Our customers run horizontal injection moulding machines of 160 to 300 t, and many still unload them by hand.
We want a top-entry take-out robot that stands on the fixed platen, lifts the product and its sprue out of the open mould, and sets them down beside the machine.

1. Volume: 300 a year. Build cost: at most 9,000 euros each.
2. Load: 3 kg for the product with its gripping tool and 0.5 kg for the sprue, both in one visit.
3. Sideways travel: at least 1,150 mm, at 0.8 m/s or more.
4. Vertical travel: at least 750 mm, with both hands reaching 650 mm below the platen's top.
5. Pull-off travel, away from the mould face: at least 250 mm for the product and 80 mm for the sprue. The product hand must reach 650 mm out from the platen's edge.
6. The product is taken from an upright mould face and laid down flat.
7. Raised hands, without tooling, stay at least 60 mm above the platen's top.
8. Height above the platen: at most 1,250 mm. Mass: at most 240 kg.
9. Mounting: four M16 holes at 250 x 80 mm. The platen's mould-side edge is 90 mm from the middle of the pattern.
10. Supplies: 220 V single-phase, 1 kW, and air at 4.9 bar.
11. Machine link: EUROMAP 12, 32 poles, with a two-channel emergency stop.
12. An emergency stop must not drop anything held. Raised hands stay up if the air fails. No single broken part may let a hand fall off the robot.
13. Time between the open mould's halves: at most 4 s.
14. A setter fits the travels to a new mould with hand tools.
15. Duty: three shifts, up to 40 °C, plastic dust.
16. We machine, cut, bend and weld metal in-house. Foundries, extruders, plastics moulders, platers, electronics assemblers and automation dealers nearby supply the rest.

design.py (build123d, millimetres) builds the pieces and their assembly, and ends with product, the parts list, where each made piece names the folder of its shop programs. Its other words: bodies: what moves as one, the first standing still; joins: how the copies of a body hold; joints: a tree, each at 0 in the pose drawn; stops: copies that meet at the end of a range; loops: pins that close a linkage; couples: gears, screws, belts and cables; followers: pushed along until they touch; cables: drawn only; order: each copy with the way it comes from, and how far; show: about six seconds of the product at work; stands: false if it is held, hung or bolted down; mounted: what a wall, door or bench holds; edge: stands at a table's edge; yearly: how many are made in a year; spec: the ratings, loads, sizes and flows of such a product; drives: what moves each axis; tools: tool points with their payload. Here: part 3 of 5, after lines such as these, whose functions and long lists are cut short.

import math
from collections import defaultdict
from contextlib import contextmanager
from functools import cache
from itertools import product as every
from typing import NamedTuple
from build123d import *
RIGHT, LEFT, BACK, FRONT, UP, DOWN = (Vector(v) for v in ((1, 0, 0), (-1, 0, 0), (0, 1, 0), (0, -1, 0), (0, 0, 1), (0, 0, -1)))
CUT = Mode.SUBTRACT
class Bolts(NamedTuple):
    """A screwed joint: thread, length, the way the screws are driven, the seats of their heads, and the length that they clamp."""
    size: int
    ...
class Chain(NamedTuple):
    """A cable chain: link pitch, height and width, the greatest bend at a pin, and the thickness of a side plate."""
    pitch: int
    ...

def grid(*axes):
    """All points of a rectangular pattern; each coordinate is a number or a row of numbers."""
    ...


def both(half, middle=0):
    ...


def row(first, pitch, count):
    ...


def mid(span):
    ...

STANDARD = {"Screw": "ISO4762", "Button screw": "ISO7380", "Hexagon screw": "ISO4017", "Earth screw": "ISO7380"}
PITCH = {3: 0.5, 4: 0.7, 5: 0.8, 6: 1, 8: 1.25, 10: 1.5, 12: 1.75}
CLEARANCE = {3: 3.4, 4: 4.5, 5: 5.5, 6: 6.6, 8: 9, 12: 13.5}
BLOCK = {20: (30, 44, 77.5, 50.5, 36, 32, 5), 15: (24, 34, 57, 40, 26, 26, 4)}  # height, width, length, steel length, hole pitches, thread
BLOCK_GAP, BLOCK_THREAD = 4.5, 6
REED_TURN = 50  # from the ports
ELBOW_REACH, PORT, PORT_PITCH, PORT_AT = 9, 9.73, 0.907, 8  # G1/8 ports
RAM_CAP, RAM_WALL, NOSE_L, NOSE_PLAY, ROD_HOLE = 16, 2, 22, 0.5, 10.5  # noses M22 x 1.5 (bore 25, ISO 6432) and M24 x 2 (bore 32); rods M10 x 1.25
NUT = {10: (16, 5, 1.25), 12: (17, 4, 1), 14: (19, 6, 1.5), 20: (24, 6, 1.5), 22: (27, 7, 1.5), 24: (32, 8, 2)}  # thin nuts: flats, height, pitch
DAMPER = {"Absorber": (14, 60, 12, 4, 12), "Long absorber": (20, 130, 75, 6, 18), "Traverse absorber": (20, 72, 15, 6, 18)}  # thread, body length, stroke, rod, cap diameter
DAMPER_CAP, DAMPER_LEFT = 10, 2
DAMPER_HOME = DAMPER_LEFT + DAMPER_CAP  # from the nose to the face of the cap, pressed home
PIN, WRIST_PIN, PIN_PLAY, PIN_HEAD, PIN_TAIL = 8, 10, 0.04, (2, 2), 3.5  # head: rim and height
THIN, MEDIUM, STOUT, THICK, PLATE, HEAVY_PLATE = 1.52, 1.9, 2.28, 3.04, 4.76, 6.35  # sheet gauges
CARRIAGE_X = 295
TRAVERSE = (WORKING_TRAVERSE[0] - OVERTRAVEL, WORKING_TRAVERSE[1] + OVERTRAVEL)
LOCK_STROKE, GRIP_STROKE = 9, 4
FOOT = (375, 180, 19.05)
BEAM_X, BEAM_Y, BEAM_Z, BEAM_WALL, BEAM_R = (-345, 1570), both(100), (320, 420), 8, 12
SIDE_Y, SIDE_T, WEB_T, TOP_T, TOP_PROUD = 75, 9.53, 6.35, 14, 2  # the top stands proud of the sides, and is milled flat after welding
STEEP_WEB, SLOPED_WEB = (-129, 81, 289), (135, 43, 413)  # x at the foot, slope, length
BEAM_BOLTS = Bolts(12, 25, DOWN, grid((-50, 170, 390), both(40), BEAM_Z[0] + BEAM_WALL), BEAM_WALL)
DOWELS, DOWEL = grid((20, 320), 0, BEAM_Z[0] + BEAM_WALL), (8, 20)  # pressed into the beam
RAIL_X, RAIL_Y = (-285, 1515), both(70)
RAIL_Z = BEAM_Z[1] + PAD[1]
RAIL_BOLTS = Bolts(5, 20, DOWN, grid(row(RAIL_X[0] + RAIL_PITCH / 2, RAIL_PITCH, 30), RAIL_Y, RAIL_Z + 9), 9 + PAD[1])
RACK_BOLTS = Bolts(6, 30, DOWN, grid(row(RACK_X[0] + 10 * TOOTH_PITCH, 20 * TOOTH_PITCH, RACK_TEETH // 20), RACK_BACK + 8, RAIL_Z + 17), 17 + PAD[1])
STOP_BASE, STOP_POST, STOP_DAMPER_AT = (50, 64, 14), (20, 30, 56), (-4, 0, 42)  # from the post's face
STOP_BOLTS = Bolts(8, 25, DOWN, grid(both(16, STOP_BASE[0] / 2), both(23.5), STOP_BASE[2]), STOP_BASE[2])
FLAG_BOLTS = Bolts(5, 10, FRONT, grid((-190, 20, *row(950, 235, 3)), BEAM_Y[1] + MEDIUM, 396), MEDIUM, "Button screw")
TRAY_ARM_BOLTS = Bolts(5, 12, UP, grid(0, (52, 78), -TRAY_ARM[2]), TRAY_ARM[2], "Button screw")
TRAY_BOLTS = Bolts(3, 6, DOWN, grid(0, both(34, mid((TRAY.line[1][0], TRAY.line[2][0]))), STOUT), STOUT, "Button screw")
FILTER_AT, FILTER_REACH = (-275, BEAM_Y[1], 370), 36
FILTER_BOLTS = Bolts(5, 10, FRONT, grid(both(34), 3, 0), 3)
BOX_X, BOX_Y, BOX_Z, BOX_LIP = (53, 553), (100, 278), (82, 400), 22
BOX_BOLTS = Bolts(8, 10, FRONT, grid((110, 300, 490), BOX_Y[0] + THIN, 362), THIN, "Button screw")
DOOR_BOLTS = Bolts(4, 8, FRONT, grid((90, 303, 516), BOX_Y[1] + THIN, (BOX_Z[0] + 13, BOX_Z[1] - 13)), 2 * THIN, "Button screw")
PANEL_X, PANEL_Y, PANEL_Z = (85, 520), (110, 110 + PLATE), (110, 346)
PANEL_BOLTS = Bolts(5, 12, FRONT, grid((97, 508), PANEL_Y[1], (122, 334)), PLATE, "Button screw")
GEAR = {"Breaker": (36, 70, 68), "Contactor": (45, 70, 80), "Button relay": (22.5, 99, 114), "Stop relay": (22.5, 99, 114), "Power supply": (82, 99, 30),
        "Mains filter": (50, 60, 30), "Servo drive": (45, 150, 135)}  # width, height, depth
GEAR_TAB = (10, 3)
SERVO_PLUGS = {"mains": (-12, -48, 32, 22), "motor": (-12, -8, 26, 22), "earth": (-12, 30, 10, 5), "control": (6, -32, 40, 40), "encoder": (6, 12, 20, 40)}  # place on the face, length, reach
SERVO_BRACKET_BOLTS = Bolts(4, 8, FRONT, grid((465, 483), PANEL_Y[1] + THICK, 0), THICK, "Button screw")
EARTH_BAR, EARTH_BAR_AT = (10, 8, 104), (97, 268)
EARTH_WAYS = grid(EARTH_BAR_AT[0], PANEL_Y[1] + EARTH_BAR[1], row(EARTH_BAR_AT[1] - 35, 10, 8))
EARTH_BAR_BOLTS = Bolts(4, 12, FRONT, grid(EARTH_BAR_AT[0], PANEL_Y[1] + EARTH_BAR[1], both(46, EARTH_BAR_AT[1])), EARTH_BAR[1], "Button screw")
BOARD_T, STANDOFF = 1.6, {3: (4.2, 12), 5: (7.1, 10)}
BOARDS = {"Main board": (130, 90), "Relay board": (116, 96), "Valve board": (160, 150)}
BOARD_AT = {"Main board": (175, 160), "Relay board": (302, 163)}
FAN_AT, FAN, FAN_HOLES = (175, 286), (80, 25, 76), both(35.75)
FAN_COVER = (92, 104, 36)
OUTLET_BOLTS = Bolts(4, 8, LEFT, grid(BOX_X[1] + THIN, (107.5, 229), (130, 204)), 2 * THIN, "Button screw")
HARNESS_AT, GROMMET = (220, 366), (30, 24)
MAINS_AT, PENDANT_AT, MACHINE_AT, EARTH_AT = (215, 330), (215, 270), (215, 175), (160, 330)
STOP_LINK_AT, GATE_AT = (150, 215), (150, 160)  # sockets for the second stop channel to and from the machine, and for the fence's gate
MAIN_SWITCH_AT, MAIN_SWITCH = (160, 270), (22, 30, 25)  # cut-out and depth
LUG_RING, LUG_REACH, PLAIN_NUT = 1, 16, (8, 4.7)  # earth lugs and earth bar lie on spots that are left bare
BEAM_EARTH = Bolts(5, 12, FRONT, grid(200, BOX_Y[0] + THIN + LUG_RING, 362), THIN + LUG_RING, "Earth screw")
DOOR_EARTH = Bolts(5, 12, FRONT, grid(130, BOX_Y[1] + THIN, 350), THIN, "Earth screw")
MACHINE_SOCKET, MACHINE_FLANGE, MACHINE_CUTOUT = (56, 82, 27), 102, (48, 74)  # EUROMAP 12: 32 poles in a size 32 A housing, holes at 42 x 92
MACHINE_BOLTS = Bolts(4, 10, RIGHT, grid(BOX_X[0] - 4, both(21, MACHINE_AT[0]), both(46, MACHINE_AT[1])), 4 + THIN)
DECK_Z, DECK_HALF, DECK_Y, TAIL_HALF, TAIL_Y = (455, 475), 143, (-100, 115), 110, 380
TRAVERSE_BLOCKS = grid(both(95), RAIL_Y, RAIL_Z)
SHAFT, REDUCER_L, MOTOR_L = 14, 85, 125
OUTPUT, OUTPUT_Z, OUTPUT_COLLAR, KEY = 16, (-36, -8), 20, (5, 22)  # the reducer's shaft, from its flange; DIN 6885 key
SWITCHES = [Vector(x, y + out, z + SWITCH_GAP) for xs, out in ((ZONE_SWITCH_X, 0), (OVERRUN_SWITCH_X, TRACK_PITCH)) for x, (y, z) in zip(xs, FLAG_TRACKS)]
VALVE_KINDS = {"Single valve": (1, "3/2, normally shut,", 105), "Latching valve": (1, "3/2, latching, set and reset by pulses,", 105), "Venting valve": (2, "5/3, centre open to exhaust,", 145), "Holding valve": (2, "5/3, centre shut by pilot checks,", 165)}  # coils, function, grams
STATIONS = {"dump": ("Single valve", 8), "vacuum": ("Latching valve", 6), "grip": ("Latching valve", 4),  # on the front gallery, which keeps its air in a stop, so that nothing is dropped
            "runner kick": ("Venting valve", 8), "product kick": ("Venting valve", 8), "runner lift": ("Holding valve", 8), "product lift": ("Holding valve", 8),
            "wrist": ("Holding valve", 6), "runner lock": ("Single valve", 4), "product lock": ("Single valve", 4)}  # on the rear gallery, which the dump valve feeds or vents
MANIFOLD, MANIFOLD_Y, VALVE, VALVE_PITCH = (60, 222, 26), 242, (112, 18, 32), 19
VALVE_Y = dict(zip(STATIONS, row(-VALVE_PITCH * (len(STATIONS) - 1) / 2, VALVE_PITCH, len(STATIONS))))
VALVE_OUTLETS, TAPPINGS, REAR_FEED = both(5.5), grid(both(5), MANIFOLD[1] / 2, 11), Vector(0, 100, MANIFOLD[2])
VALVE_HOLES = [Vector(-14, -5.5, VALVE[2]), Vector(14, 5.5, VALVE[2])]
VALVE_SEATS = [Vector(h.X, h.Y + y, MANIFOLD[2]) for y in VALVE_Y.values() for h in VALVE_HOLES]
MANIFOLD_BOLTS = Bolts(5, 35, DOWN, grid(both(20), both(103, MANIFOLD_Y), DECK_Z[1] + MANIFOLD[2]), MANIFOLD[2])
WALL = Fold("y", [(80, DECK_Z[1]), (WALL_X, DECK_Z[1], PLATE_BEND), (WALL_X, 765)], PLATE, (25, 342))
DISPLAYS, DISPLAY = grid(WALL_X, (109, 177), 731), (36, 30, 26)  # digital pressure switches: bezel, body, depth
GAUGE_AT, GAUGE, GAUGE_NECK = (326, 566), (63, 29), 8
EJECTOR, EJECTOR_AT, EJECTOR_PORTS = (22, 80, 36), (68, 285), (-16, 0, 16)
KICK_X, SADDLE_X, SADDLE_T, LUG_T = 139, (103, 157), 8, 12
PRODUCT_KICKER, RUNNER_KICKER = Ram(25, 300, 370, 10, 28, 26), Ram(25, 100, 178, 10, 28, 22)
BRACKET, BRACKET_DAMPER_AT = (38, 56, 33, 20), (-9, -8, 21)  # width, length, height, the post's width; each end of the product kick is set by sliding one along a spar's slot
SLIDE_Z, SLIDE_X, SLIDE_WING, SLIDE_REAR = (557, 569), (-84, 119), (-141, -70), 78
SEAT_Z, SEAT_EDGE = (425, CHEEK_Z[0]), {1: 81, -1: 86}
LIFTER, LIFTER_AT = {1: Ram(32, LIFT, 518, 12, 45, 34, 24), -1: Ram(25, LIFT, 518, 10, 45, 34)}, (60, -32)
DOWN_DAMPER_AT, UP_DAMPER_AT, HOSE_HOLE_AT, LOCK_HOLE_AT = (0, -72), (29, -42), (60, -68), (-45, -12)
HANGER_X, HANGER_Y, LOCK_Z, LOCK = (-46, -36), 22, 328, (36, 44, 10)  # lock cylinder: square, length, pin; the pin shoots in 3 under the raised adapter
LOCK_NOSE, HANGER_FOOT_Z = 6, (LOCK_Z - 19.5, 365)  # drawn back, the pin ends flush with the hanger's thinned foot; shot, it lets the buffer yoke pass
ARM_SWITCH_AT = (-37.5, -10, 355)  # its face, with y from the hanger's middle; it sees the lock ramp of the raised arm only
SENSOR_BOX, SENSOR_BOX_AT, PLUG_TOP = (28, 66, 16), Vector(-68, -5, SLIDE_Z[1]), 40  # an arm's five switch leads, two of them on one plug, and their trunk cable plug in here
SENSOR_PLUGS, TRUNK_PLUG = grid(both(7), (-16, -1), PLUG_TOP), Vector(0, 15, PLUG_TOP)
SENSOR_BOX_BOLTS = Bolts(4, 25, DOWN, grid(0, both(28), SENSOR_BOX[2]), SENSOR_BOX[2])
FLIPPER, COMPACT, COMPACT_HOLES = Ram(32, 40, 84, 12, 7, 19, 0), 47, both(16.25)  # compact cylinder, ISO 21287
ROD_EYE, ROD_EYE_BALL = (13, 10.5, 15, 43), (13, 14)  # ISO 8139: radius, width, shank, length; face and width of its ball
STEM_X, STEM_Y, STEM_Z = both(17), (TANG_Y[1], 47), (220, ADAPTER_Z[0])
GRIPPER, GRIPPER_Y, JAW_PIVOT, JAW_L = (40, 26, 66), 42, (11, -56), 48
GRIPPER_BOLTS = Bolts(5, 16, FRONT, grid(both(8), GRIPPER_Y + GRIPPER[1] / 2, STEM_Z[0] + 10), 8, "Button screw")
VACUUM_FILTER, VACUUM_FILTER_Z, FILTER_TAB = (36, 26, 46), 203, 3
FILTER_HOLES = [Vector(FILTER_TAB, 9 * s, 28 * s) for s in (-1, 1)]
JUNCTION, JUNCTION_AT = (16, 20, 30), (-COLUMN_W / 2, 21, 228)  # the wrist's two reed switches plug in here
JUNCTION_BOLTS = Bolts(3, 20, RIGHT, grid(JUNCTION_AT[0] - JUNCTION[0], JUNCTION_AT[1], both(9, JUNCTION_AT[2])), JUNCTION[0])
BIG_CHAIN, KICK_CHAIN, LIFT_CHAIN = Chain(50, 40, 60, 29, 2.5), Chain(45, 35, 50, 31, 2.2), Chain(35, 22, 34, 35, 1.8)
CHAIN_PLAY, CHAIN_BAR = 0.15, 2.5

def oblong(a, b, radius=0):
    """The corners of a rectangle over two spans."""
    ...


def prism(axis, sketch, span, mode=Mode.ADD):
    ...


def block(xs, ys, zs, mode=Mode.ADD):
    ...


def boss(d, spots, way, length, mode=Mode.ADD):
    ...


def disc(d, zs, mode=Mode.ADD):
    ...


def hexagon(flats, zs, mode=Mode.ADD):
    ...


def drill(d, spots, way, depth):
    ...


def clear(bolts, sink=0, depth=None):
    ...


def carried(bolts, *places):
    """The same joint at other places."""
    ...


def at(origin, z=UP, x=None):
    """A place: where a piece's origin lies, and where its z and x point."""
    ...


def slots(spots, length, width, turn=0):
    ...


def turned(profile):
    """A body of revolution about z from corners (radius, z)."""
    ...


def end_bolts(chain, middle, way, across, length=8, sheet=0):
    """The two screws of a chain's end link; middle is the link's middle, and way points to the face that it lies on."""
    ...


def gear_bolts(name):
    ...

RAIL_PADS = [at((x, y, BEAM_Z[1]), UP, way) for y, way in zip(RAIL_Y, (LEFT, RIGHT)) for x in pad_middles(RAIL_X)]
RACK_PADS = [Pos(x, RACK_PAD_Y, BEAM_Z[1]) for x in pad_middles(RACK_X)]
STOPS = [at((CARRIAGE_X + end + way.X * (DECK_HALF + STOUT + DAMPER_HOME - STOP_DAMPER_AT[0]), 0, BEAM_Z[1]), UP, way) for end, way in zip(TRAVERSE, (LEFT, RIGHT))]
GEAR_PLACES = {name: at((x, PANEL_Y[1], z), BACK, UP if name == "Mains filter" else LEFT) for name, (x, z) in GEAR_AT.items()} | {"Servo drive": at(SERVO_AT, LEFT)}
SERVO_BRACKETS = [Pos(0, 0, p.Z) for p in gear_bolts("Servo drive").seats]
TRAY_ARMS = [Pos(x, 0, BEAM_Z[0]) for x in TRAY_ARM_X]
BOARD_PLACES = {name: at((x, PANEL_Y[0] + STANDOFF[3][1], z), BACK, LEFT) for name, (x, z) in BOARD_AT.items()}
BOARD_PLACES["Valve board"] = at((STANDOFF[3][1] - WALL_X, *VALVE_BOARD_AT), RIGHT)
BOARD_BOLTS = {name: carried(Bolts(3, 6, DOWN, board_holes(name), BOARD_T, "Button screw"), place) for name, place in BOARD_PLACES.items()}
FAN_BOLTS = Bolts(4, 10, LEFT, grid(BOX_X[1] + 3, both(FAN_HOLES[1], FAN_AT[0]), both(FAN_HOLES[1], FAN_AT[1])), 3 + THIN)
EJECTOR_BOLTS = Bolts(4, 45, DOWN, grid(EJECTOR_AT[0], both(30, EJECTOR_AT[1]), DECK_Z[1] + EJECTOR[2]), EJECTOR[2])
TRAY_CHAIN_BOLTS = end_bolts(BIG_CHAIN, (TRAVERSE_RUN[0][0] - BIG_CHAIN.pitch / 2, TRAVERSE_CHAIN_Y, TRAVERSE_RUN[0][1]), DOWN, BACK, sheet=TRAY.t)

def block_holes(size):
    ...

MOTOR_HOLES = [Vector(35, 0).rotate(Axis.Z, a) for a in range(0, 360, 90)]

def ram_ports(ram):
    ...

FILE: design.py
@cache
def make_elbow(tube):  # exhaust throttle; the tube leaves toward +x
    with BuildPart() as part:
        turned([(0, -5), (PORT / 2, -5), (PORT / 2, 0.5), (6.5, 0.5), (6.5, 15), (2, 15), (2, 18), (4.5, 18), (4.5, 22), (0, 22)])
        boss(11, [(0, 0, ELBOW_REACH)], RIGHT, 20)
        drill(tube + 0.1, [(20, 0, ELBOW_REACH)], LEFT, 12)
        drill(4, [(20, 0, ELBOW_REACH)], LEFT, 21)
        disc(4.5, (-5, ELBOW_REACH + 3), CUT)
    return part.part


@cache
def make_reed_switch(bore):
    r = bore / 2 + RAM_WALL
    with BuildPart() as part:
        disc(2 * r + 1.2, both(3))
        block((r - 1, r + 6), both(3.5), both(11))
        disc(2 * r, both(11), CUT)
    return part.part


@cache
def make_hose_tie(bore):
    r = bore / 2 + RAM_WALL
    reach = r + ELBOW_REACH
    with BuildPart() as part:
        for grow, mode in ((1.2, Mode.ADD), (0, CUT)):
            lean = math.asin((r - 4.2) / reach)
            side = [(x + (size + grow) * math.sin(lean), (size + grow) * math.cos(lean)) for x, size in ((0, r), (reach, 4.2))]
            with BuildSketch():
                with BuildLine():
                    Line(*side)
                    Line(*((x, -y) for x, y in side))
                    for (x, y), tip in zip(side, (-r - grow, reach + 4.2 + grow)):
                        ThreePointArc((x, y), (tip, 0), (x, -y))
                make_face()
            extrude(amount=2.4, both=True, mode=mode)
    return part.part


@cache
def make_damper(name):  # its nose is z = 0
    size, long, stroke, rod, _ = DAMPER[name]
    with BuildPart() as part:
        disc(size, (-long, 0))
        disc(rod + 0.1, (-6, 0), CUT)
        disc(rod + 4.1, (-stroke - 10, -6), CUT)
    return part.part


@cache
def make_plunger(name):  # pressed right in
    _, _, stroke, rod, _ = DAMPER[name]
    with BuildPart() as part:
        turned([(0, -stroke - 10), (rod / 2 + 2, -stroke - 10), (rod / 2 + 2, -stroke - 6), (rod / 2, -stroke - 6), (rod / 2, DAMPER_LEFT), (0, DAMPER_LEFT)])
    return part.part


@cache
def make_damper_cap(name):
    with BuildPart() as part:
        disc(DAMPER[name][4], (DAMPER_LEFT, DAMPER_HOME))
        fillet(part.edges().group_by(Axis.Z)[-1], 2.5)
    return part.part


@cache
def make_lock_cylinder():
    side, long, pin = LOCK
    with BuildPart() as part:
        prism("z", oblong(both(side / 2), both(side / 2), 4), (-long, 0))
        for s in (-1, 1):  # grooves for its switch
            block(both(2), (s * (side / 2 - 3), s * side / 2), (-long, 0), CUT)
        drill(CLEARANCE[4], grid(both(13), both(13)), DOWN, long)
        disc(pin + 0.1, (-long, 0), CUT)
        disc(20, (-22 - LOCK_STROKE, -14), CUT)
        drill(4.1, [(side / 2, 0, -16.5)], LEFT, 10)  # push-in port
    return part.part


@cache
def make_lock_pin():  # drawn back; the knob frees it by hand
    _, long, pin = LOCK
    with BuildPart() as part:
        turned([(0, LOCK_NOSE), (pin / 2, LOCK_NOSE, 2), (pin / 2, -14 - LOCK_STROKE), (9.95, -14 - LOCK_STROKE), (9.95, -22 - LOCK_STROKE), (pin / 2, -22 - LOCK_STROKE),
                (pin / 2, -long - 10), (14, -long - 10, 2), (14, -long - 20, 3), (0, -long - 20)])
    return part.part


@cache
def make_rod_eye():
    (radius, wide, shank, long), (face, ball) = ROD_EYE, ROD_EYE_BALL
    with BuildPart() as part:
        boss(2 * radius, [(wide / 2, 0, 0)], LEFT, wide)
        boss(face, [(ball / 2, 0, 0)], LEFT, ball)
        block(both(wide / 2), both(5), (0, 15))
        disc(shank, (15, long))
        hexagon(17, (long - 6.5, long))
        drill(WRIST_PIN, [(ball / 2, 0, 0)], LEFT, ball)
        disc(10, (long - 20, long), CUT)
    return part.part


@cache
def make_gripper():
    wide, deep, high = GRIPPER
    with BuildPart() as part:
        prism("y", [(-wide / 2, 0), (-wide / 2, -high, 6), (wide / 2, -high, 6), (wide / 2, 0)], both(deep / 2))
        block(STEM_X, (STEM_Y[1] - GRIPPER_Y, deep / 2), (0, 20))
        clear(carried(GRIPPER_BOLTS, Pos(0, -GRIPPER_Y, -STEM_Z[0])))
        block(both(wide / 2), both(7.1), (-high, -42), CUT)
        boss(4, grid(both(JAW_PIVOT[0]), deep / 2, JAW_PIVOT[1]), FRONT, deep)
        disc(20, (-18 - GRIP_STROKE, -10), CUT)
        disc(6.1, (-42, -10), CUT)
        drill(4.1, [(wide / 2, 0, -12.5)], LEFT, 12)  # push-in port
    return part.part


@cache
def make_gripper_piston():
    with BuildPart() as part:
        disc(19.9, (-18, -10))
        disc(6, (-44, -18))
        block(both(3), both(1.5), (JAW_PIVOT[1] - 3, -44))
        boss(3, [(0, 7, JAW_PIVOT[1])], FRONT, 14)
    return part.part


@cache
def make_jaw():  # its pivot is the origin, and its lever reaches in to the piston's pin
    reach = JAW_PIVOT[0]
    teeth = [(-reach + 1 + k % 2, -JAW_L + 2 * k) for k in range(8)]
    with BuildPart() as part:
        prism("y", [(5, 5, 4), (-5, 5, 4), (-5, -22), *teeth[::-1], (8, -JAW_L, 4), (5, -18)], both(7))
        for y in row(-4.5, 3, 4):  # cross grooves cut the teeth into points, which hold the sprue along its length too
            prism("z", [(-reach + 0.5, y - 1.4), (-reach + 2.3, y), (-reach + 0.5, y + 1.4)], (-JAW_L, -22), CUT)
        prism("y", oblong((-reach - 3, 0), both(4), 1), (1.7, 7))
        prism("y", slots([(-reach - 2, 0)], 9, 3.1), (0, 7), CUT)
        drill(4.1, [(0, 7, 0)], FRONT, 14)
    return part.part


@cache
def make_link(chain, end=False):
    """Side plates with a hole at x = 0 and a pin one pitch on; it bends toward +z. An end link has only a floor, with two screw holes."""
    pitch, high, wide, bend, plate = chain
    r, outer, inner = high / 2, wide / 2, wide / 2 - 2 * plate - CHAIN_PLAY
    gap = math.ceil(r * math.tan(math.radians(bend / 2 + 2)))
    with BuildPart() as part:
        for s in (-1, 1):
            prism("y", [(-r, -r, r - 0.01), (pitch - r - 1, -r), (pitch - r - 1, r), (-r, r, r - 0.01)], (s * (outer - plate), s * outer))
            prism("y", [(r + 1, -r), (pitch + r, -r, r - 0.01), (pitch + r, r, r - 0.01), (r + 1, r)], (s * inner, s * (inner + plate)))
            block((r + 1, pitch - r - 1), (s * (inner - 0.5), s * outer), both(r))
            boss(high / 4, [(pitch, s * inner, 0)], BACK * s, outer - inner)
        drill(high / 4 + CHAIN_PLAY, [(0, outer, 0)], FRONT, wide)
        block((4, pitch - 4), both(inner - 0.3), (-r, CHAIN_BAR - r))
        if end:
            clear(end_bolts(chain, (pitch / 2, 0, 0), DOWN, BACK))
        else:
            block((gap, pitch - gap), both(inner - 0.3), (r - CHAIN_BAR, r))
    return part.part


@cache
def make_proximity_switch():
    with BuildPart() as part:
        disc(12, (0, 45))
        disc(7, (45, 53))
    return part.part


@cache
def make_sensor_junction():
    with BuildPart() as part:
        prism("x", oblong(both(JUNCTION[1] / 2), both(JUNCTION[2] / 2), 2), (-JUNCTION[0], 0))
        clear(carried(JUNCTION_BOLTS, Pos(-Vector(JUNCTION_AT))))
    return part.part


@cache
def make_sensor_box():  # drawn with its plugs
    with BuildPart() as part:
        prism("z", oblong(both(SENSOR_BOX[0] / 2), both(SENSOR_BOX[1] / 2), 3), (0, SENSOR_BOX[2]))
        for d, plugs in ((10, SENSOR_PLUGS), (14, [TRUNK_PLUG])):
            boss(d, plugs, DOWN, PLUG_TOP - SENSOR_BOX[2])
        clear(SENSOR_BOX_BOLTS)
    return part.part


@cache
def make_manifold():
    half, wall = MANIFOLD[1] / 2, VALVE_Y["grip"] + VALVE_PITCH / 2
    with BuildPart() as part:
        block(both(MANIFOLD[0] / 2), both(half), (0, MANIFOLD[2]))
        drill(10.1, [(0, -half, 11)], BACK, half + wall - 2)  # front gallery
        drill(10.1, [(0, wall + 2, 11)], BACK, REAR_FEED.Y - wall + 3)  # rear gallery
        drill(8.1, [REAR_FEED], DOWN, 13)
        drill(4.1, TAPPINGS, FRONT, 14)  # for gauge and pressure switch
        boss(13, grid(both(19), half, 11), BACK, 18)  # exhaust silencers
        drill(5, grid(0, VALVE_Y.values(), MANIFOLD[2]), DOWN, 13)
        drill(3, VALVE_SEATS, DOWN, 10)
        clear(carried(MANIFOLD_BOLTS, Pos(0, -MANIFOLD_Y, -DECK_Z[1])))
    return part.part


@cache
def make_valve(coils, tube):
    long, wide, high = VALVE
    with BuildPart() as part:
        block(both(28), both(wide / 2), (0, high))
        for s in (-1, 1)[:coils]:  # coils with their plugs
            block((s * 28, s * long / 2), both(wide / 2 - 1), (3, high - 3))
            block((s * 38, s * 52), both(6), (high - 3, high + 8))
        drill(tube + 0.1, grid(VALVE_OUTLETS[-coils:], 0, high), DOWN, 12)  # push-in outlets
        drill(3.2, VALVE_HOLES, DOWN, high)
    return part.part


@cache
def make_ejector():
    with BuildPart() as part:
        block(both(EJECTOR[0] / 2), both(EJECTOR[1] / 2), (0, EJECTOR[2]))
        boss(16, [(0, EJECTOR[1] / 2, 18)], BACK, 22)  # silencer
        drill(6.1, grid(0, EJECTOR_PORTS, EJECTOR[2]), DOWN, 12)
        clear(carried(EJECTOR_BOLTS, Pos(-EJECTOR_AT[0], -EJECTOR_AT[1], -DECK_Z[1])))
    return part.part


@cache
def make_display():
    bezel, body, deep = DISPLAY
    with BuildPart() as part:
        prism("z", oblong(both(bezel / 2), both(bezel / 2), 3), (0, 6))
        prism("z", oblong(both(body / 2), both(body / 2), 1.5), (-deep, 0))
        prism("y", [(-body / 2 - 0.7, -WALL.t), (-body / 2, -9), (body / 2, -9), (body / 2 + 0.7, -WALL.t)], both(6))  # barbs
        block(both(13), (-2, 13), (5.5, 6), CUT)
        boss(5, grid((-9, 0, 9), -10, 6), UP, 1)
    return part.part


@cache
def make_gauge():
    with BuildPart() as part:
        turned([(0, -10), (5, -10), (5, 0), (7, 0), (7, GAUGE_NECK), (GAUGE[0] / 2, GAUGE_NECK, 3), (GAUGE[0] / 2, GAUGE[1], 2), (GAUGE[0] / 2 - 4, GAUGE[1]), (GAUGE[0] / 2 - 4, GAUGE[1] - 2), (0, GAUGE[1] - 2)])
    return part.part


@cache
def make_filter_regulator():
    with BuildPart() as part:
        turned([(0, -125), (4, -125), (4, -112), (19, -105, 6), (19, -20), (17, -20), (17, 52, 3), (0, 52)])  # drain, bowl and knob
        block(both(26), both(26), both(20))
        block(both(42), (-FILTER_REACH, 3 - FILTER_REACH), both(12))
        block(both(20), (-FILTER_REACH, 0), both(12))
        boss(40, [(0, 26, 0)], BACK, 18)  # gauge
        drill(10.1, [(26, 0, 0)], LEFT, 52)  # push-in ports for 10 mm tube
        clear(carried(FILTER_BOLTS, Pos(0, -FILTER_REACH)))
    return part.part


@cache
def make_union():
    with BuildPart() as part:
        disc(12, (-16, 14))
        hexagon(14, (0, 5))
        disc(6.1, (-16, 14), CUT)
    return part.part


@cache
def make_vacuum_filter():
    deep, wide, high = VACUUM_FILTER
    with BuildPart() as part:
        prism("z", [(0, -wide / 2), (deep, -wide / 2, 9), (deep, wide / 2, 9), (0, wide / 2)], both(high / 2))
        block((0, FILTER_TAB), both(wide / 2), both(high / 2 + 9))
        boss(13, [(deep - 12, 0, -high / 2 - 20)], UP, high + 28)
        drill(6.1, [(deep - 12, 0, -high / 2 - 20)], UP, high + 28)
        drill(CLEARANCE[3], FILTER_HOLES, LEFT, FILTER_TAB)
    return part.part


def terminals(name):
    """Three at the lower end of a case, then three at the upper."""
    wide, high, deep = GEAR[name]
    return [Vector(k * min(10, wide // 3), y, deep - 12) for y in both(high / 2 - 6) for k in (1, 0, -1)]


def gear_tabs(high):
    block(both(10), both(high / 2 + GEAR_TAB[0]), (0, GEAR_TAB[1]))
    drill(CLEARANCE[4], grid(0, both((high + GEAR_TAB[0]) / 2)), UP, GEAR_TAB[1])


@cache
def make_gear(name):
    """Switchgear for the panel: a case on two tabs, with a row of terminals at each end."""
    wide, high, deep = GEAR[name]
    with BuildPart() as part:
        block(both(wide / 2), both(high / 2), (0, deep - 12))
        block(both(wide / 2), both(high / 2 - 12), (0, deep))
        gear_tabs(high)
        drill(5, terminals(name), DOWN, 4)
        if name == "Breaker":
            block(both(wide / 2 - 3), (0, 6), (deep, deep + 9))
    return part.part


@cache
def make_servo_drive():  # drawn with its plugs
    wide, high, deep = GEAR["Servo drive"]
    with BuildPart() as part:
        block(both(wide / 2), both(high / 2), (0, deep))
        gear_tabs(high)
        for z in row(8, 8, 10):  # heat sink
            block((wide / 2 - 12, wide / 2), both(high / 2), (z, z + 5), CUT)
        for x, y, long, reach in SERVO_PLUGS.values():
            block(both(7, x), both(long / 2, y), (deep, deep + reach))
    return part.part


@cache
def make_earth_bar():
    (wide, deep, long), (x, z) = EARTH_BAR, EARTH_BAR_AT
    with BuildPart() as part:
        block(both(wide / 2, x), (PANEL_Y[1], PANEL_Y[1] + deep), both(long / 2, z))
        drill(5, EARTH_WAYS, FRONT, 4)
        clear(EARTH_BAR_BOLTS)
    return part.part


@cache
def make_fan():
    side, deep, throat = FAN
    with BuildPart() as part:
        prism("z", oblong(both(side / 2), both(side / 2), 4), (0, deep))
        disc(throat, (0, deep), CUT)
        disc(32, (0, deep - 2))
        block(both(side / 2), both(1.5), (0, 3))
        block(both(1.5), both(side / 2), (0, 3))
        with Locations((0, 0, 14)), PolarLocations(25, 7):
            Box(22, 16, 1.2, rotation=(45, 0, 0))
        drill(4, grid(FAN_HOLES, FAN_HOLES), UP, deep)
    return part.part


@cache
def make_fan_cover():
    wide, high, deep = FAN_COVER
    with BuildPart() as part:
        prism("z", oblong(both(wide / 2), both(high / 2), 6), (0, deep))
        fillet(part.edges().group_by(Axis.Z)[-1], 5)
        prism("z", oblong(both(wide / 2 - 2), both(high / 2 - 2), 4), (3, deep - 3), CUT)
        disc(FAN[2], (0, 3), CUT)
        prism("x", slots(grid(row(-30, 20, 4), deep / 2), 26, 5, 70), both(wide / 2), CUT)  # louvres
        drill(CLEARANCE[4], grid(FAN_HOLES, FAN_HOLES), UP, 3)
        drill(8, grid(FAN_HOLES, FAN_HOLES, 3), UP, deep)
    return part.part


@cache
def make_grommet():
    hole, bore = (d / 2 for d in GROMMET)
    with BuildPart() as part:
        turned([(bore, -2), (hole + 3, -2), (hole + 3, 0), (hole, 0), (hole, THIN), (hole + 3, THIN), (hole + 3, THIN + 2), (bore, THIN + 2)])
    return part.part


@cache
def make_gland():
    with BuildPart() as part:
        turned([(4.5, -9), (10, -9), (10, 0), (11, 0), (11, 24, 5), (4.5, 24)])
        hexagon(24, (0, 5))
        disc(9, (0, 5), CUT)
    return part.part


@cache
def make_main_switch():
    wide, high, deep = MAIN_SWITCH
    with BuildPart() as part:
        prism("z", oblong(both(wide / 2 + 2), both(high / 2 + 2), 1), (0, 3))
        prism("x", [(-12, 3), (12, 3), (12, 9), (0, 5), (-12, 4)], both(9))
        block(both(wide / 2 - 0.1), both(high / 2 - 0.1), (-deep, 0))
        prism("x", [(-high / 2 - 0.7, -THIN), (-high / 2 + 0.1, -9), (high / 2 - 0.1, -9), (high / 2 + 0.7, -THIN)], both(6))  # barbs
    return part.part


@cache
def make_panel_socket(poles):
    with BuildPart() as part:
        turned([(0, -12), (10, -12), (10, 0), (13, 0), (13, 2), (10, 2), (10, 12), (8, 12), (8, 3), (0, 3)])
        boss(1, [Vector(5, 0, 3).rotate(Axis.Z, a) for a in range(0, 360, 360 // poles)], UP, 6)
        block((7, 9), both(1), (3, 12))  # key
    return part.part


@cache
def make_machine_socket():
    wide, high, deep = MACHINE_SOCKET
    with BuildPart() as part:
        prism("z", oblong(both(wide / 2), both(MACHINE_FLANGE / 2), 4), (0, 4))
        prism("z", oblong(both(wide / 2), both(high / 2), 5), (0, deep))
        prism("z", oblong(*(both(size / 2 - 1) for size in MACHINE_CUTOUT), 2), (-14, 0))
        prism("z", oblong(both(wide / 2 - 3), both(high / 2 - 3), 3), (deep - 10, deep), CUT)
        drill(2.5, grid((-17, -8, 8, 17), row(-28, 8, 8), deep - 10), DOWN, 8)
        drill(CLEARANCE[4], [(p.Y - MACHINE_AT[0], p.Z - MACHINE_AT[1], 0) for p in MACHINE_BOLTS.seats], UP, 4)
    return part.part


@cache
def make_plain_nut():
    with BuildPart() as part:
        hexagon(PLAIN_NUT[0], (0, PLAIN_NUT[1]))
        disc(5, (0, PLAIN_NUT[1]), CUT)
    return part.part


# Pieces
PIECES = {}
WHITE, ANODISED, BLACK = "#e6e7ee paint", "aluminium", "black plastic"
STEEL, SHEET, ALLOY, EXTRUDED, SOFT_ALLOY = "mild steel S235", "steel DC01", "aluminium 6061-T6", "aluminium 6063-T6", "aluminium 5052-H32"


def made(material, finish, *names):
    for name in names:
        PIECES[name] = {"folder": name.lower().replace(" ", "_"), "material": material, "finish": finish}


def bought(name, sold_as, material, finish, grams, threads=(), **words):
    PIECES[name] = {"bought": sold_as, "material": material, "finish": finish, "grams": round(grams, 1), **({"threads": threads} if threads else {}), **words}


def threads(d, pitch, mouths, way, length, male=False):
    return [{"male": male, "d": d, "pitch": pitch, "from": Vector(p), "to": Vector(p) + way * length} for p in mouths]


made(STEEL, WHITE, "Foot", "Pedestal side", "Steep web", "Sloped web", "Pedestal top", "Beam", "Beam end", "Rail pad", "Rack pad", "Tray arm", "Mast foot")
made(SHEET, WHITE, "Chain tray", "Box shell", "Fan end", "Socket end", "Box door", "Outlet cover", "Chain shelf", "Chain mast")
made(SHEET, "zinc steel", "Home flag", "Outer flag", "Union shelf", "Clamp plate", "Drive bracket")
made(SHEET, "black paint", "End guard")
made(STEEL, "zinc steel", "Outrigger")
made("steel C45", "blackened steel", "Short pin", "Crank pin", "Long pin", "Lock ramp")
made(SOFT_ALLOY, WHITE, "Hood band", "Belt cover", "Runner belt cover", "Chain tab", "Chain perch")
made(SOFT_ALLOY, ANODISED, "Rule", "Gear panel", "Right wall", "Left wall", "Guard strip")
made(EXTRUDED, ANODISED, "Right spar", "Left spar", "Middle member", "Inner member")
made(ALLOY, ANODISED, "End stop", "Carriage deck", "Chain gusset", "Tip plate", "Product saddle", "Absorber bracket", "Runner saddle", "Kick stop",
     "Product slide", "Runner slide", "Cheek", "Runner cheek", "Cylinder seat", "Runner cylinder seat", "Foot plate", "Runner foot plate", "Head plate", "Runner head plate",
     "Pulley fork", "Belt post", "Runner belt post", "Take off block", "Toothed plate", "Depth stopper", "Lock hanger", "Arm adapter", "Kick lug", "Kick dog", "Wrist column", "Gripper stem")
made(ALLOY, "dark grey anodised aluminium", "Knuckle", "Tool plate")
made("ABS", "#e9e7ec plastic", "Right hood", "Left hood")
made("HDPE", "#ececee plastic", "Nose cap")
made("FR4", "green plastic", *BOARDS)
made(ALLOY, ANODISED, "Buffer yoke", "Drop stop")
made("rubber PU", "black rubber", "Drop buffer")

PIECES["Carriage deck"]["threads"] = threads(12, 1, [(p.X, p.Y, DECK_Z[1]) for p in SWITCHES], DOWN, DECK_Z[1] - DECK_Z[0])
PIECES["End stop"]["threads"] = threads(20, 1.5, [(0, *STOP_DAMPER_AT[1:])], RIGHT, STOP_POST[0])
PIECES["Absorber bracket"]["threads"] = threads(14, 1.5, [(BRACKET_DAMPER_AT[0], 0, BRACKET_DAMPER_AT[2])], BACK, LUG_T)
PIECES["Lock hanger"]["threads"] = threads(12, 1, grid(HANGER_X[0], both(ARM_SWITCH_AT[1]), ARM_SWITCH_AT[2]), RIGHT, LOCK_NOSE)

for hand, plate, seat_name in ((1, "Product slide", "Cylinder seat"), (-1, "Runner slide", "Runner cylinder seat")):
    PIECES[plate]["threads"] = threads(20, 1.5, [(DOWN_DAMPER_AT[0], hand * DOWN_DAMPER_AT[1], SLIDE_Z[0])], UP, SLIDE_Z[1] - SLIDE_Z[0])
    PIECES[seat_name]["threads"] = threads(14, 1.5, [(UP_DAMPER_AT[0], hand * UP_DAMPER_AT[1], SEAT_Z[0])], UP, SEAT_Z[1] - SEAT_Z[0])

ORIGIN = [(0, 0, 0)]
GUIDE = {20: "profile rail and carriage 20, standard, cut to length, 17.8 kN", 15: "profile rail and carriage 15, low, cut to length, 7.8 kN"}
for name, size, grams in (("Traverse rail", 20, 3980), ("Kick rail", 15, 1075), ("Arm rail", 15, 825)):
    bought(name, GUIDE[size], "bearing steel", "blackened steel" if size == 20 else "ground steel", grams)
for size, grams in ((20, 300), (15, 150)):
    bought(f"Guide block {size}", GUIDE[size], "bearing steel", "ground steel", grams, threads(BLOCK[size][6], PITCH[BLOCK[size][6]], block_holes(size), DOWN, BLOCK_THREAD))
bought("Rack", "spur gear rack, module 2, 24 x 24, drilled, cut to 240 teeth", "steel C45", "blackened steel", 6050)
bought("Pinion", "spur gear, module 2, 22 teeth, hardened, bore 16 with keyway", "steel C45", "ground steel", 275)
bought("End washer", "large or penny washer M5, 20 x 1.2, zinc steel", "mild steel", "zinc steel", 2.75)
bought("Arm belt", "timing belt round-tooth 5 mm, 15 wide, endless, 1200 long, 240 teeth", "rubber", "black rubber", 70, flexible=True)
ARM_PULLEY = "timing idler pulley HTD 5M, 20 teeth, 15 mm belt, on a needle bearing, bore 8"
bought("Arm pulley", ARM_PULLEY, "aluminium", ANODISED, 38)
bought("Pulley race", ARM_PULLEY, "bearing steel", "ground steel", 10)
bought("Key", "feather key for the reducer's 16 mm shaft", "steel C45", "steel", 4.1)
REDUCER = "planetary reducer 60 mm, 7:1, 50 N m, 8 arcmin, with output bearings for 1500 N radial and lip seal"
bought("Reducer", REDUCER, "steel", "steel", 720, threads(5, 0.8, [p + UP * REDUCER_L for p in MOTOR_HOLES], DOWN, 12))
bought("Reducer output", REDUCER, "steel", "ground steel", 380, threads(5, 0.8, [(0, 0, OUTPUT_Z[0])], UP, 12))
bought("Reducer input", REDUCER, "steel", "ground steel", 150)
SERVO = "AC servo motor 60 mm, 220 V 400 W, 1.27 N m, 3000 rpm, 2.8 A, with 17 bit encoder"
bought("Servo motor", SERVO, "aluminium", "black paint", 950)
bought("Servo rotor", SERVO, "steel", "ground steel", 380)
bought("Encoder", SERVO, "PA6", BLACK, 70)
RAMS = {"Product kick": PRODUCT_KICKER, "Runner kick": RUNNER_KICKER, "Product lift": LIFTER[1], "Runner lift": LIFTER[-1], "Wrist": FLIPPER}
for name, ram in RAMS.items():
    sold_as = f"{'compact' if ram is FLIPPER else 'round'} air cylinder {ram.bore} x {ram.stroke}, magnetic piston, 10 bar"
    if ram is FLIPPER:
        grams, mount = (170, 140), threads(6, 1, grid(COMPACT_HOLES, COMPACT_HOLES, -ram.length), UP, 12)
    else:
        grams, mount = (ram.length * ram.bore / 58, ram.bore * 3.4), threads(ram.nose, NUT[ram.nose][2], ORIGIN, UP, NOSE_L, True)
    bought(f"{name} barrel", sold_as, "aluminium", ANODISED, grams[0])
    bought(f"{name} caps", sold_as, "aluminium", ANODISED if ram is FLIPPER else "black paint", grams[1], mount + threads(PORT, PORT_PITCH, ram_ports(ram), LEFT, 7))
    bought(f"{name} rod", sold_as, "stainless steel", "chrome", (ram.length + ram.out) * ram.rod ** 2 / 160 + 30, threads(10, 1.25, [(0, 0, ram.out)], UP, ram.thread, True))
for name, joules, grams, plunger in (("Absorber", 15, 60, 3.5), ("Long absorber", 100, 230, 21), ("Traverse absorber", 59, 140, 8)):
    size, long, stroke, *_ = DAMPER[name]
    sold_as = f"hydraulic shock absorber M{size} x 1.5, stroke {stroke}, {joules} J, spring return"
    bought(name, sold_as, "steel", "blackened steel", grams, threads(size, 1.5, ORIGIN, DOWN, long, True))
    bought(f"{name} plunger", sold_as, "steel", "chrome", plunger)
    bought(f"{name} cap", sold_as, "PA6", "#e8724f plastic", grams / 60)
for size in NUT:
    bought(f"Lock nut M{size}", f"thin hexagon lock nut M{size} x {NUT[size][2]}, {NUT[size][0]} across flats", "steel", "zinc steel", (0.866 * NUT[size][0] ** 2 - 0.785 * size ** 2) * NUT[size][1] / 128, threads(size, NUT[size][2], ORIGIN, UP, NUT[size][1]))
for bore in (25, 32):
    bought(f"Reed switch {bore}", f"reed switch 24 V 0.1 A with band clip for bore {bore}", "PA6", BLACK, 8)
    bought(f"Hose tie {bore}", f"cable tie 4.8 x {160 if bore == 25 else 200}, nylon", "PA6", BLACK, 1, flexible=True)
for tube in (6, 8):
    bought(f"Throttle elbow {tube}", f"push-in throttle elbow G1/8, {tube} mm tube", "PBT", BLACK, 18, threads(PORT, PORT_PITCH, ORIGIN, DOWN, 5, True))
LOCK_RAM = "compact air cylinder 20 x 9, spring extended, with hardened lock pin, release knob and switch"
bought("Lock cylinder", LOCK_RAM, "aluminium", ANODISED, 120)
bought("Lock pin", LOCK_RAM, "steel", "blackened steel", 70)
bought("Rod eye", "piston rod eye M10 x 1.25, bore 10, lined", "steel", "blackened steel", 72, threads(10, 1.25, [(0, 0, ROD_EYE[3])], DOWN, 20))
bought("Swivel eye", "swivel eye MP4 for an air cylinder of bore 32, lined", "aluminium", ANODISED, 65)
bought("Groove switch", "reed switch 24 V 0.1 A with clip for a cylinder's groove", "PA6", BLACK, 1)
bought("Bush", "sintered bronze bush 10 x 14 x 10", "sintered bronze", "bronze", 5)
bought("Shelf spacer", "distance ring bore 5.3, outside 18, 6 long", "aluminium", ANODISED, 3.8)
bought("Rod spacer", "round spacer bore 10.2, outside 14, 7 long, steel", "steel", "zinc steel", 4)
bought("Eye spacer", "round spacer bore 10.2, outside 16, 5 long, nylon", "PA6", "white plastic", 0.7)
SPRUE_GRIPPER = "angular sprue gripper, air cylinder bore 20 with return spring and switch"
bought("Gripper", SPRUE_GRIPPER, "aluminium", "dark grey anodised aluminium", 150)
bought("Gripper piston", SPRUE_GRIPPER, "steel", "steel", 20)
bought("Jaw", SPRUE_GRIPPER, "steel", "steel", 55)
CHAINS = {BIG_CHAIN: ("Traverse chain", 42), KICK_CHAIN: ("Kick chain", 28), LIFT_CHAIN: ("Lift chain", 11)}
for chain, (name, grams) in CHAINS.items():
    bought(f"{name} link", f"cable chain link {chain.high} x {chain.wide}, pitch {chain.pitch}", "PA6", BLACK, grams)
    bought(f"{name} end", f"cable chain end link {chain.high} x {chain.wide}, pitch {chain.pitch}", "PA6", BLACK, grams)
for name, reach, output in (("Proximity switch", 4, "PNP normally open"), ("Overrun switch", 4, "NPN normally closed"), ("Arm switch", 6, "PNP normally open")):
    bought(name, f"inductive proximity switch M12 x 1, 24 V, {reach} mm, {output}", "brass", "nickel", 25, threads(12, 1, ORIGIN, UP, 45, True))
bought("Sensor box", "sensor junction box, four keyed M8 sockets and an M12 trunk socket, 24 V", "PA6", BLACK, 60)
bought("Sensor junction", "sensor junction box, two ways, 24 V", "PA6", "light grey plastic", 14)
bought("Manifold", "valve manifold, 10 stations in two pressure zones, 10 mm inlet, with exhaust silencers", "aluminium", ANODISED, 810, threads(3, 0.5, VALVE_SEATS, DOWN, 10))
for name, tube in STATIONS.values():
    _, function, grams = VALVE_KINDS[name]
    bought(f"{name} {tube}", f"solenoid valve {function} 24 V 1 W, push-in for {tube} mm tube", "aluminium", "light grey plastic", grams)
bought("Ejector", "vacuum ejector, nozzle 1.0, with silencer", "PBT", BLACK, 90)
bought("Air display", "digital pressure switch 0 to 10 bar, 24 V, snap-in", "PBT", "dark grey plastic", 45)
bought("Vacuum display", "digital vacuum switch 0 to -1 bar, 24 V, snap-in", "PBT", "#d9822b plastic", 45)
bought("Gauge", "back entry pressure gauge 63, 0 to 10 bar, M10 x 0.75", "steel", "dark grey paint", 110, threads(10, 0.75, ORIGIN, DOWN, 10, True))
bought("Filter regulator", "air filter regulator G1/4 with gauge and bracket, set to 4.9 bar", "aluminium", "light grey paint", 420)
bought("Union", "push-in bulkhead union M12 x 1, 6 mm tube", "PBT", BLACK, 12, threads(12, 1, ORIGIN, DOWN, 16, True))
bought("Vacuum filter", "in-line vacuum filter, 6 mm tube", "PC", "light grey plastic", 45)
for name, sold_as, grams in (("Servo drive", "servo drive 220 V 400 W, 2.8 A, 8.4 A peak, pulse and limit inputs, dynamic brake, built-in 40 W braking resistor", 1100), ("Power supply", "enclosed power supply 24 V 50 W, 2.2 A, on mounting tabs", 230),
                             ("Mains filter", "mains filter 250 V 6 A", 180), ("Breaker", "circuit breaker, 2 pole, 250 V 6 A", 220), ("Contactor", "contactor 3 pole 9 A with mirror contact, coil 24 V 2.4 W", 370),
                             ("Button relay", "safety relay 24 V 4 W, two channels, automatic start, four force-guided contacts 250 V 5 A", 190),
                             ("Stop relay", "safety relay 24 V 2 W, two channels, monitored reset, three force-guided contacts 250 V 6 A", 190)):
    bought(name, sold_as, "PC", "light grey plastic", grams)
bought("Fan", "axial fan 80 x 80 x 25 with threaded inserts, 24 V 2 W, 64 m3/h", "PBT", BLACK, 74, threads(4, 0.7, grid(FAN_HOLES, FAN_HOLES), UP, FAN[1]))
bought("Main switch", "rocker switch, 2 pole, 250 V 16 A, snap-in", "PA6", BLACK, 14)
bought("Fan cover", "louvred filter hood for an 80 mm fan", "ABS", "white plastic", 70)
bought("Earth lug", "toothed ring lug M5 for the earth wires", "brass", "nickel", 2)
bought("Earth bar", "brass earth bar, 8 screw terminals", "brass", "brass", 60)
bought("Grommet", "rubber grommet for a 30 mm hole, 30 x 24, 1.5 mm panel", "rubber", "black rubber", 3)
bought("Mains gland", "cable gland M20 x 1.5", "PA6", BLACK, 11, threads(20, 1.5, ORIGIN, DOWN, 9, True))
bought("Pendant socket", "keyed circular panel socket M20, 12 poles, for the pendant with its stop and reset buttons", "brass", "nickel", 24, threads(20, 1.5, ORIGIN, DOWN, 12, True))
bought("Stop socket", "keyed circular panel socket M20, 6 poles, for the second stop channel to and from the machine", "brass", "nickel", 24, threads(20, 1.5, ORIGIN, DOWN, 12, True))
bought("Gate socket", "keyed circular panel socket M20, 4 poles, for the switch of the fence's gate", "brass", "nickel", 24, threads(20, 1.5, ORIGIN, DOWN, 12, True))
bought("Machine socket", "heavy duty socket, 32 poles, EUROMAP 12", "aluminium", "grey paint", 260)
bought("Slot nut", "T-slot nut for profile, slot 8, M5, steel", "mild steel", "zinc steel", 14, threads(5, 0.8, [(0, 0, 1.2)], DOWN, 7.6))
for name, standard in {"Dowel": "ISO2338 8x20", "Tip dowel": "ISO2338 6x16", "Stop dowel": "ISO2338 6x16", "Clinch nut": "CLINCH M4", "Panel standoff": "STANDOFF M5x10", "Board standoff": "STANDOFF M3x12", "Nut M5": "ISO4032 M5",
                       "Pin clip": "DIN6799 6", "Wrist clip": "DIN6799 8", "Rod washer": "ISO7089 M10"}.items():
    PIECES[name] = {"bought": standard}

# Assembly, in the order of the work. Cap screws are class 12.9. Screws and nuts on all that moves are set with medium thread-locking compound.
PLACES, BODIES = defaultdict(list), defaultdict(list)
BENCHES, JOINS, JOINTS, END_STOPS, LOOPS, COUPLES, FOLLOWERS, DRIVES, FLOWS = [[]], [], [], [], [], [], [], [], []
AIR = 0.49  # N/mm2


def copy(name, body, place):
    PLACES[name].append(place)
    BODIES[body].append(f"{name}-{len(PLACES[name])}")
    return BODIES[body][-1]


def step(copies, come, travel):
    way = {"in_place": come} if isinstance(come, str) else {"path": come} if isinstance(come, list) else {"from": come, "travel": travel}
    BENCHES[-1].append({"put": copies, **way})
    return copies


def put(name, body, places, come=UP, travel=60):
    """One step: copies of a piece go to their places, from the given side."""
    return step([copy(name, body, p) for p in ([places] if isinstance(places, Location) else places)], come, travel)


def put_unit(parts, place, come, travel=60):
    """One step: the parts of a bought unit, each with the body that it moves with."""
    return step([copy(name, body, place) for name, body in parts.items()], come, travel)


def fasten(bolts, body, frame=Location()):
    name, placed = f"{bolts.kind} M{bolts.size}x{bolts.length}", carried(bolts, frame)
    PIECES[name] = {"bought": f"{STANDARD[bolts.kind]} M{bolts.size}x{bolts.length}"}
    return put(name, body, [at(p, -placed.way) for p in placed.seats], -placed.way, bolts.length + 5)


@contextmanager
def bench(name, come, travel):
    """What is put together aside, and then goes on as one."""
    BENCHES.append([])
    yield
    steps = BENCHES.pop()
    BENCHES[-1].append({"group": name, "steps": steps})
    step([f"@{name}"], come, travel)


def join(kind, one, others):
    JOINS.extend([other, one, kind] for other in others)


def joint(name, kind, on, moves, point, axis, span=None, **words):
    JOINTS.append({"name": name, "type": kind, "on": on, "moves": moves, "at": point, "axis": axis, **({"range": span} if span else {}), **words})


def drive(name, by, rated, peak, speed):
    DRIVES.append({"joint": name, "by": by, "rated": round(rated, 1), "peak": round(peak, 1), "speed": speed, "brake": False})


def thrust(ram):
    """Pull and push of a cylinder at the working pressure, less a tenth for its seals."""
    return [0.9 * AIR * math.pi / 4 * (ram.bore ** 2 - rod ** 2) for rod in (ram.rod, 0)]


def z_of(place):
    return place.z_axis.direction


def put_ram(name, body, rod_body, place, out, come, travel):
    return step([copy(f"{name} barrel", body, place), copy(f"{name} caps", body, place), copy(f"{name} rod", rod_body, place * Pos(0, 0, out))], come, travel)


def put_switch(ram, body, place, barrel, z, come, travel):
    join("clamp", barrel, put(f"Reed switch {ram.bore}", body, place * Pos(0, 0, z) * Rot(0, 0, REED_TURN), come, travel))


def dress_ram(ram, body, place, barrel, tubes, switches=(), ties=()):
    """Throttles, reed switches and hose ties. tubes: the way along the cylinder in which the front and the rear tube leave."""
    for z in switches:
        put_switch(ram, body, place, barrel, z, -z_of(place), ram.length + z + 15)
    put(f"Throttle elbow {6 if ram is FLIPPER else 8}", body, [place * at(port, RIGHT, way) for port, way in zip(ram_ports(ram), tubes)], place.x_axis.direction, 8)
    if ties:
        join("tie", barrel, put(f"Hose tie {ram.bore}", body, [place * Pos(0, 0, z) for z in ties], "tied"))


def put_absorber(label, name, body, place, struck, come, travel):
    """A shock absorber. struck: the copy that runs into it, and how far that has to go to press it home."""
    stroke, (striker, home) = DAMPER[name][2], struck
    out = min(stroke, abs(home))
    *_, cap = step([copy(name, body, place), *(copy(f"{name} {part}", label, place * Pos(0, 0, out)) for part in ("plunger", "cap"))], come, travel)
    joint(label, "slide", body, label, place.position, z_of(place), [-out, stroke - out])
    FOLLOWERS.append({"joint": label, "between": [cap, striker], "toward": 1})


def put_pin(name, grip, body, place):
    put(name, body, place, -z_of(place), grip + 10)
    put("Pin clip" if name == "Short pin" else "Wrist clip", body, place * Pos(0, 0, grip + 0.1), -place.x_axis.direction, 14)


class Run(NamedTuple):
    """A cable chain as laid: its plane, its two ends and count of links, and the joint that moves one end along it (times gain)."""
    name: str
    chain: Chain
    origin: Vector
    along: Vector
    across: Vector
    ends: tuple
    follows: str
    gain: int = 1
    climbs: bool = False


RUNS, LINKS, AS_LAID = [], {}, {}


def root(rising, low, high):
    for _ in range(32):
        middle = (low + high) / 2
        low, high = (middle, high) if rising(middle) < 0 else (low, middle)
    return low


def headings(run, moved):
    """The heading of each link, from the fixed end, when the moving end has gone so far: straight, round the bend, and back."""
    (a0, b0), (a1, b1), count = run.ends

    def span(turns, part):
        return run.chain.pitch * sum(part(math.radians(turn)) for turn in turns)

    def shape(opening):
        bend, rise = (run.chain.bend * (1 - opening ** 2 / 2), 30 * opening) if run.climbs else (run.chain.bend * (1 - opening / 2), 0)
        turns = lambda start: [max(0, min((k + 1 - start) * bend, 180 - rise * min(1, (count - k) / 2))) for k in range(count)]
        return turns(root(lambda start: span(turns(start), math.cos) - (a1 + moved - a0), 0, count))

    return shape(root(lambda opening: span(shape(opening), math.sin) - (b1 - b0), 0, 1))


def pin_angles(run, moved):
    turns = [0, *headings(run, moved)]
    return [b - a for a, b in zip(turns, turns[1:])]


def pins_moved(run, value):
    """How far each pin has turned when the chain's axis stands at a value."""
    turns = [now - drawn for now, drawn in zip(pin_angles(run, value * run.gain), AS_LAID[run.name])] if value else [0] * run.ends[2]
    return {f"{run.name} pin {k}": round(turn, 5) for k, turn in enumerate(turns, 1)}


def lay_chain(run, fixed, moving, floor_inside, screw_down):
    """Both end links are screwed down, with the links between them."""
    chain, name, axis = run.chain, CHAINS[run.chain][0], run.along.cross(run.across)
    first, last = (run.origin + run.along * a + run.across * b for a, b in run.ends[:2])
    links = [(fixed, at(first - run.along * chain.pitch, run.across, run.along))]
    put(f"{name} end", fixed, links[0][1], "threaded")
    put(f"{name} end", moving, at(last, run.across * (1 if floor_inside else -1), -run.along), "threaded")
    screw_down()
    pin, AS_LAID[run.name] = first, pin_angles(run, 0)
    for k, (heading, angle) in enumerate(zip(headings(run, 0), AS_LAID[run.name]), 1):
        way = run.along.rotate(Axis((0, 0, 0), axis), heading)
        body = f"{run.name} link {k}"
        joint(f"{run.name} pin {k}", "hinge", links[-1][0], body, pin, axis, [round(-angle - (k > 1), 2), round(chain.bend + 1 - angle, 2)], limp=True)
        links.append((body, at(pin, axis.cross(way), way)))
        put(f"{name} link", body, links[-1][1], "threaded")
        pin += way * chain.pitch
    LOOPS.append({"between": [links[-1][0], moving], "at": last, "axis": axis})
    LINKS[run.name] = [(body, place * Pos(chain.pitch / 2, 0)) for body, place in (*links, (moving, at(last, -run.across, -run.along)))]
    RUNS.append(run)


HERE, CARRIAGE = Location(), Pos(CARRIAGE_X, 0)


def build_base():
    foot, = put("Foot", "base", HERE)
    sides = put("Pedestal side", "base", [Pos(0, y) for y in both(SIDE_Y - SIDE_T / 2)])
    between = [put(name, "base", Pos(x, 0, FOOT[2]) * Rot(0, -slope, 0), UP, 320)[0] for name, (x, slope, _) in (("Steep web", STEEP_WEB), ("Sloped web", SLOPED_WEB))]
    between += put("Pedestal top", "base", HERE)
    join("weld", foot, sides)  # MAG fillets; the beads are not drawn
    for side in sides:
        join("weld", side, between)
    with bench("beam", UP, 60):
        beam, = put("Beam", "base", HERE)
        pads = [put(name, "base", place)[0] for name, places in (("Rail pad", RAIL_PADS), ("Rack pad", RACK_PADS)) for place in places]
        join("weld", beam, pads + put("Beam end", "base", Pos(BEAM_X[0], 0), LEFT))  # stitched
        join("press", beam, put("Dowel", "base", [Pos(p + DOWN * DOWEL[1]) for p in DOWELS], DOWN, 30))
    fasten(BEAM_BOLTS, "base")
    put("Traverse rail", "base", [Pos(mid(RAIL_X), y, RAIL_Z) for y in RAIL_Y])
    fasten(RAIL_BOLTS, "base")
    for pair in (TRAVERSE_BLOCKS[2:], TRAVERSE_BLOCKS[:2]):
        put("Guide block 20", "carriage", [CARRIAGE * Pos(p) for p in pair], LEFT, 800)
    put("Rack", "base", HERE)
    fasten(RACK_BOLTS, "base")
    for name in ("Home flag", "Outer flag"):
        put(name, "base", HERE, BACK)
    fasten(FLAG_BOLTS, "base")
    put("Tray arm", "base", TRAY_ARMS, DOWN)
    fasten(carried(TRAY_ARM_BOLTS, *TRAY_ARMS), "base")
    with bench("tray", UP, 60):
        clinch(*put("Chain tray", "base", HERE), TRAY_CHAIN_BOLTS)
    fasten(carried(TRAY_BOLTS, *TRAY_ARMS), "base")
    put("Filter regulator", "base", Pos(FILTER_AT) * Pos(0, FILTER_REACH), BACK)
    fasten(FILTER_BOLTS, "base", Pos(FILTER_AT))
    for name, place, guard, end in zip(("inner", "outer"), STOPS, ("End guard-2", "End guard-1"), TRAVERSE):
        outward = place.x_axis.direction
        put("End stop", "base", place)
        fasten(STOP_BOLTS, "base", place)
        put_absorber(f"traverse {name} absorber", "Traverse absorber", "base", place * at(STOP_DAMPER_AT, LEFT), (guard, end), outward, 70)
        put("Lock nut M20", "base", place * at((STOP_POST[0], *STOP_DAMPER_AT[1:]), RIGHT), outward)


def clinch(sheet, bolts, body="base", frame=HERE):
    join("press", sheet, put("Clinch nut", body, [frame * at(p + bolts.way * bolts.grip, bolts.way) for p in bolts.seats], bolts.way, 40))


def board_standoffs(sheet, name, body, frame=HERE):
    way = BOARD_BOLTS[name].way
    join("press", sheet, put("Board standoff", body, [frame * at(p + way * (BOARD_T + STANDOFF[3][1]), -way) for p in BOARD_BOLTS[name].seats], way, 20))


def put_board(name, body, frame=HERE):
    put(name, body, frame * BOARD_PLACES[name], -BOARD_BOLTS[name].way)
    fasten(BOARD_BOLTS[name], body, frame)


BOX_LUG, BEAM_LUG, DOOR_LUG = at((BOX_X[0] + THIN, *EARTH_AT), RIGHT), at(BEAM_EARTH.seats[0] + FRONT * LUG_RING, BACK), at(DOOR_EARTH.seats[0] + FRONT * THIN, FRONT)


def build_control_box():
    left, right = BOX_X
    with bench("control box", BACK, 60):
        shell, = put("Box shell", "base", HERE)
        clinch(shell, DOOR_BOLTS)
        ends = put("Fan end", "base", HERE, RIGHT) + put("Socket end", "base", HERE, LEFT)
        join("weld", shell, ends)  # TIG corner seams
        for sheet, bolts in ((ends[0], OUTLET_BOLTS), (ends[1], MACHINE_BOLTS)):
            clinch(sheet, bolts)
        join("press", shell, put("Panel standoff", "base", [at((p.X, BOX_Y[0], p.Z), BACK) for p in PANEL_BOLTS.seats], FRONT, 20))
        put("Fan", "base", at((right - THIN, *FAN_AT), LEFT), LEFT, 30)
        put("Fan cover", "base", at((right, *FAN_AT), RIGHT), RIGHT)
        fasten(FAN_BOLTS, "base")
        put("Outlet cover", "base", HERE, RIGHT)
        fasten(OUTLET_BOLTS, "base")
        put("Grommet", "base", at((right - THIN, *HARNESS_AT), RIGHT), RIGHT, 20)
        for name, spot in (("Mains gland", MAINS_AT), ("Pendant socket", PENDANT_AT), ("Stop socket", STOP_LINK_AT), ("Gate socket", GATE_AT)):
            put(name, "base", at((left, *spot), LEFT), LEFT, 30)
            put("Lock nut M20", "base", at((left + THIN, *spot), RIGHT), RIGHT, 15)
        join("snap", ends[1], put("Main switch", "base", at((left, *MAIN_SWITCH_AT), LEFT), LEFT, 40))
        put("Machine socket", "base", at((left, *MACHINE_AT), LEFT), LEFT, 30)
        fasten(MACHINE_BOLTS, "base")
        fasten(Bolts(5, 16, RIGHT, [Vector(left, *EARTH_AT)], THIN, "Earth screw"), "base")
        put("Earth lug", "base", BOX_LUG, RIGHT, 20)
        put("Nut M5", "base", BOX_LUG * Pos(0, 0, LUG_RING), RIGHT, 20)
    fasten(BOX_BOLTS, "base")
    put("Earth lug", "base", BEAM_LUG, BACK, 15)
    fasten(BEAM_EARTH, "base")
    with bench("gear panel", BACK, 200):
        panel, = put("Gear panel", "base", HERE)
        for name in BOARD_AT:
            board_standoffs(panel, name, "base")
            put_board(name, "base")
        put("Earth bar", "base", HERE, BACK)
        fasten(EARTH_BAR_BOLTS, "base")
        put("Drive bracket", "base", SERVO_BRACKETS, BACK)
        fasten(carried(SERVO_BRACKET_BOLTS, *SERVO_BRACKETS), "base")
        for name, place in GEAR_PLACES.items():
            put(name, "base", place, BACK)
            fasten(gear_bolts(name), "base")
    fasten(PANEL_BOLTS, "base")
    with bench("door", BACK, 60):
        put("Box door", "base", HERE)
        fasten(DOOR_EARTH, "base")
        put("Earth lug", "base", DOOR_LUG, FRONT, 15)
        put("Nut M5", "base", DOOR_LUG * Pos(0, 0, LUG_RING), FRONT, 15)
    fasten(DOOR_BOLTS, "base")
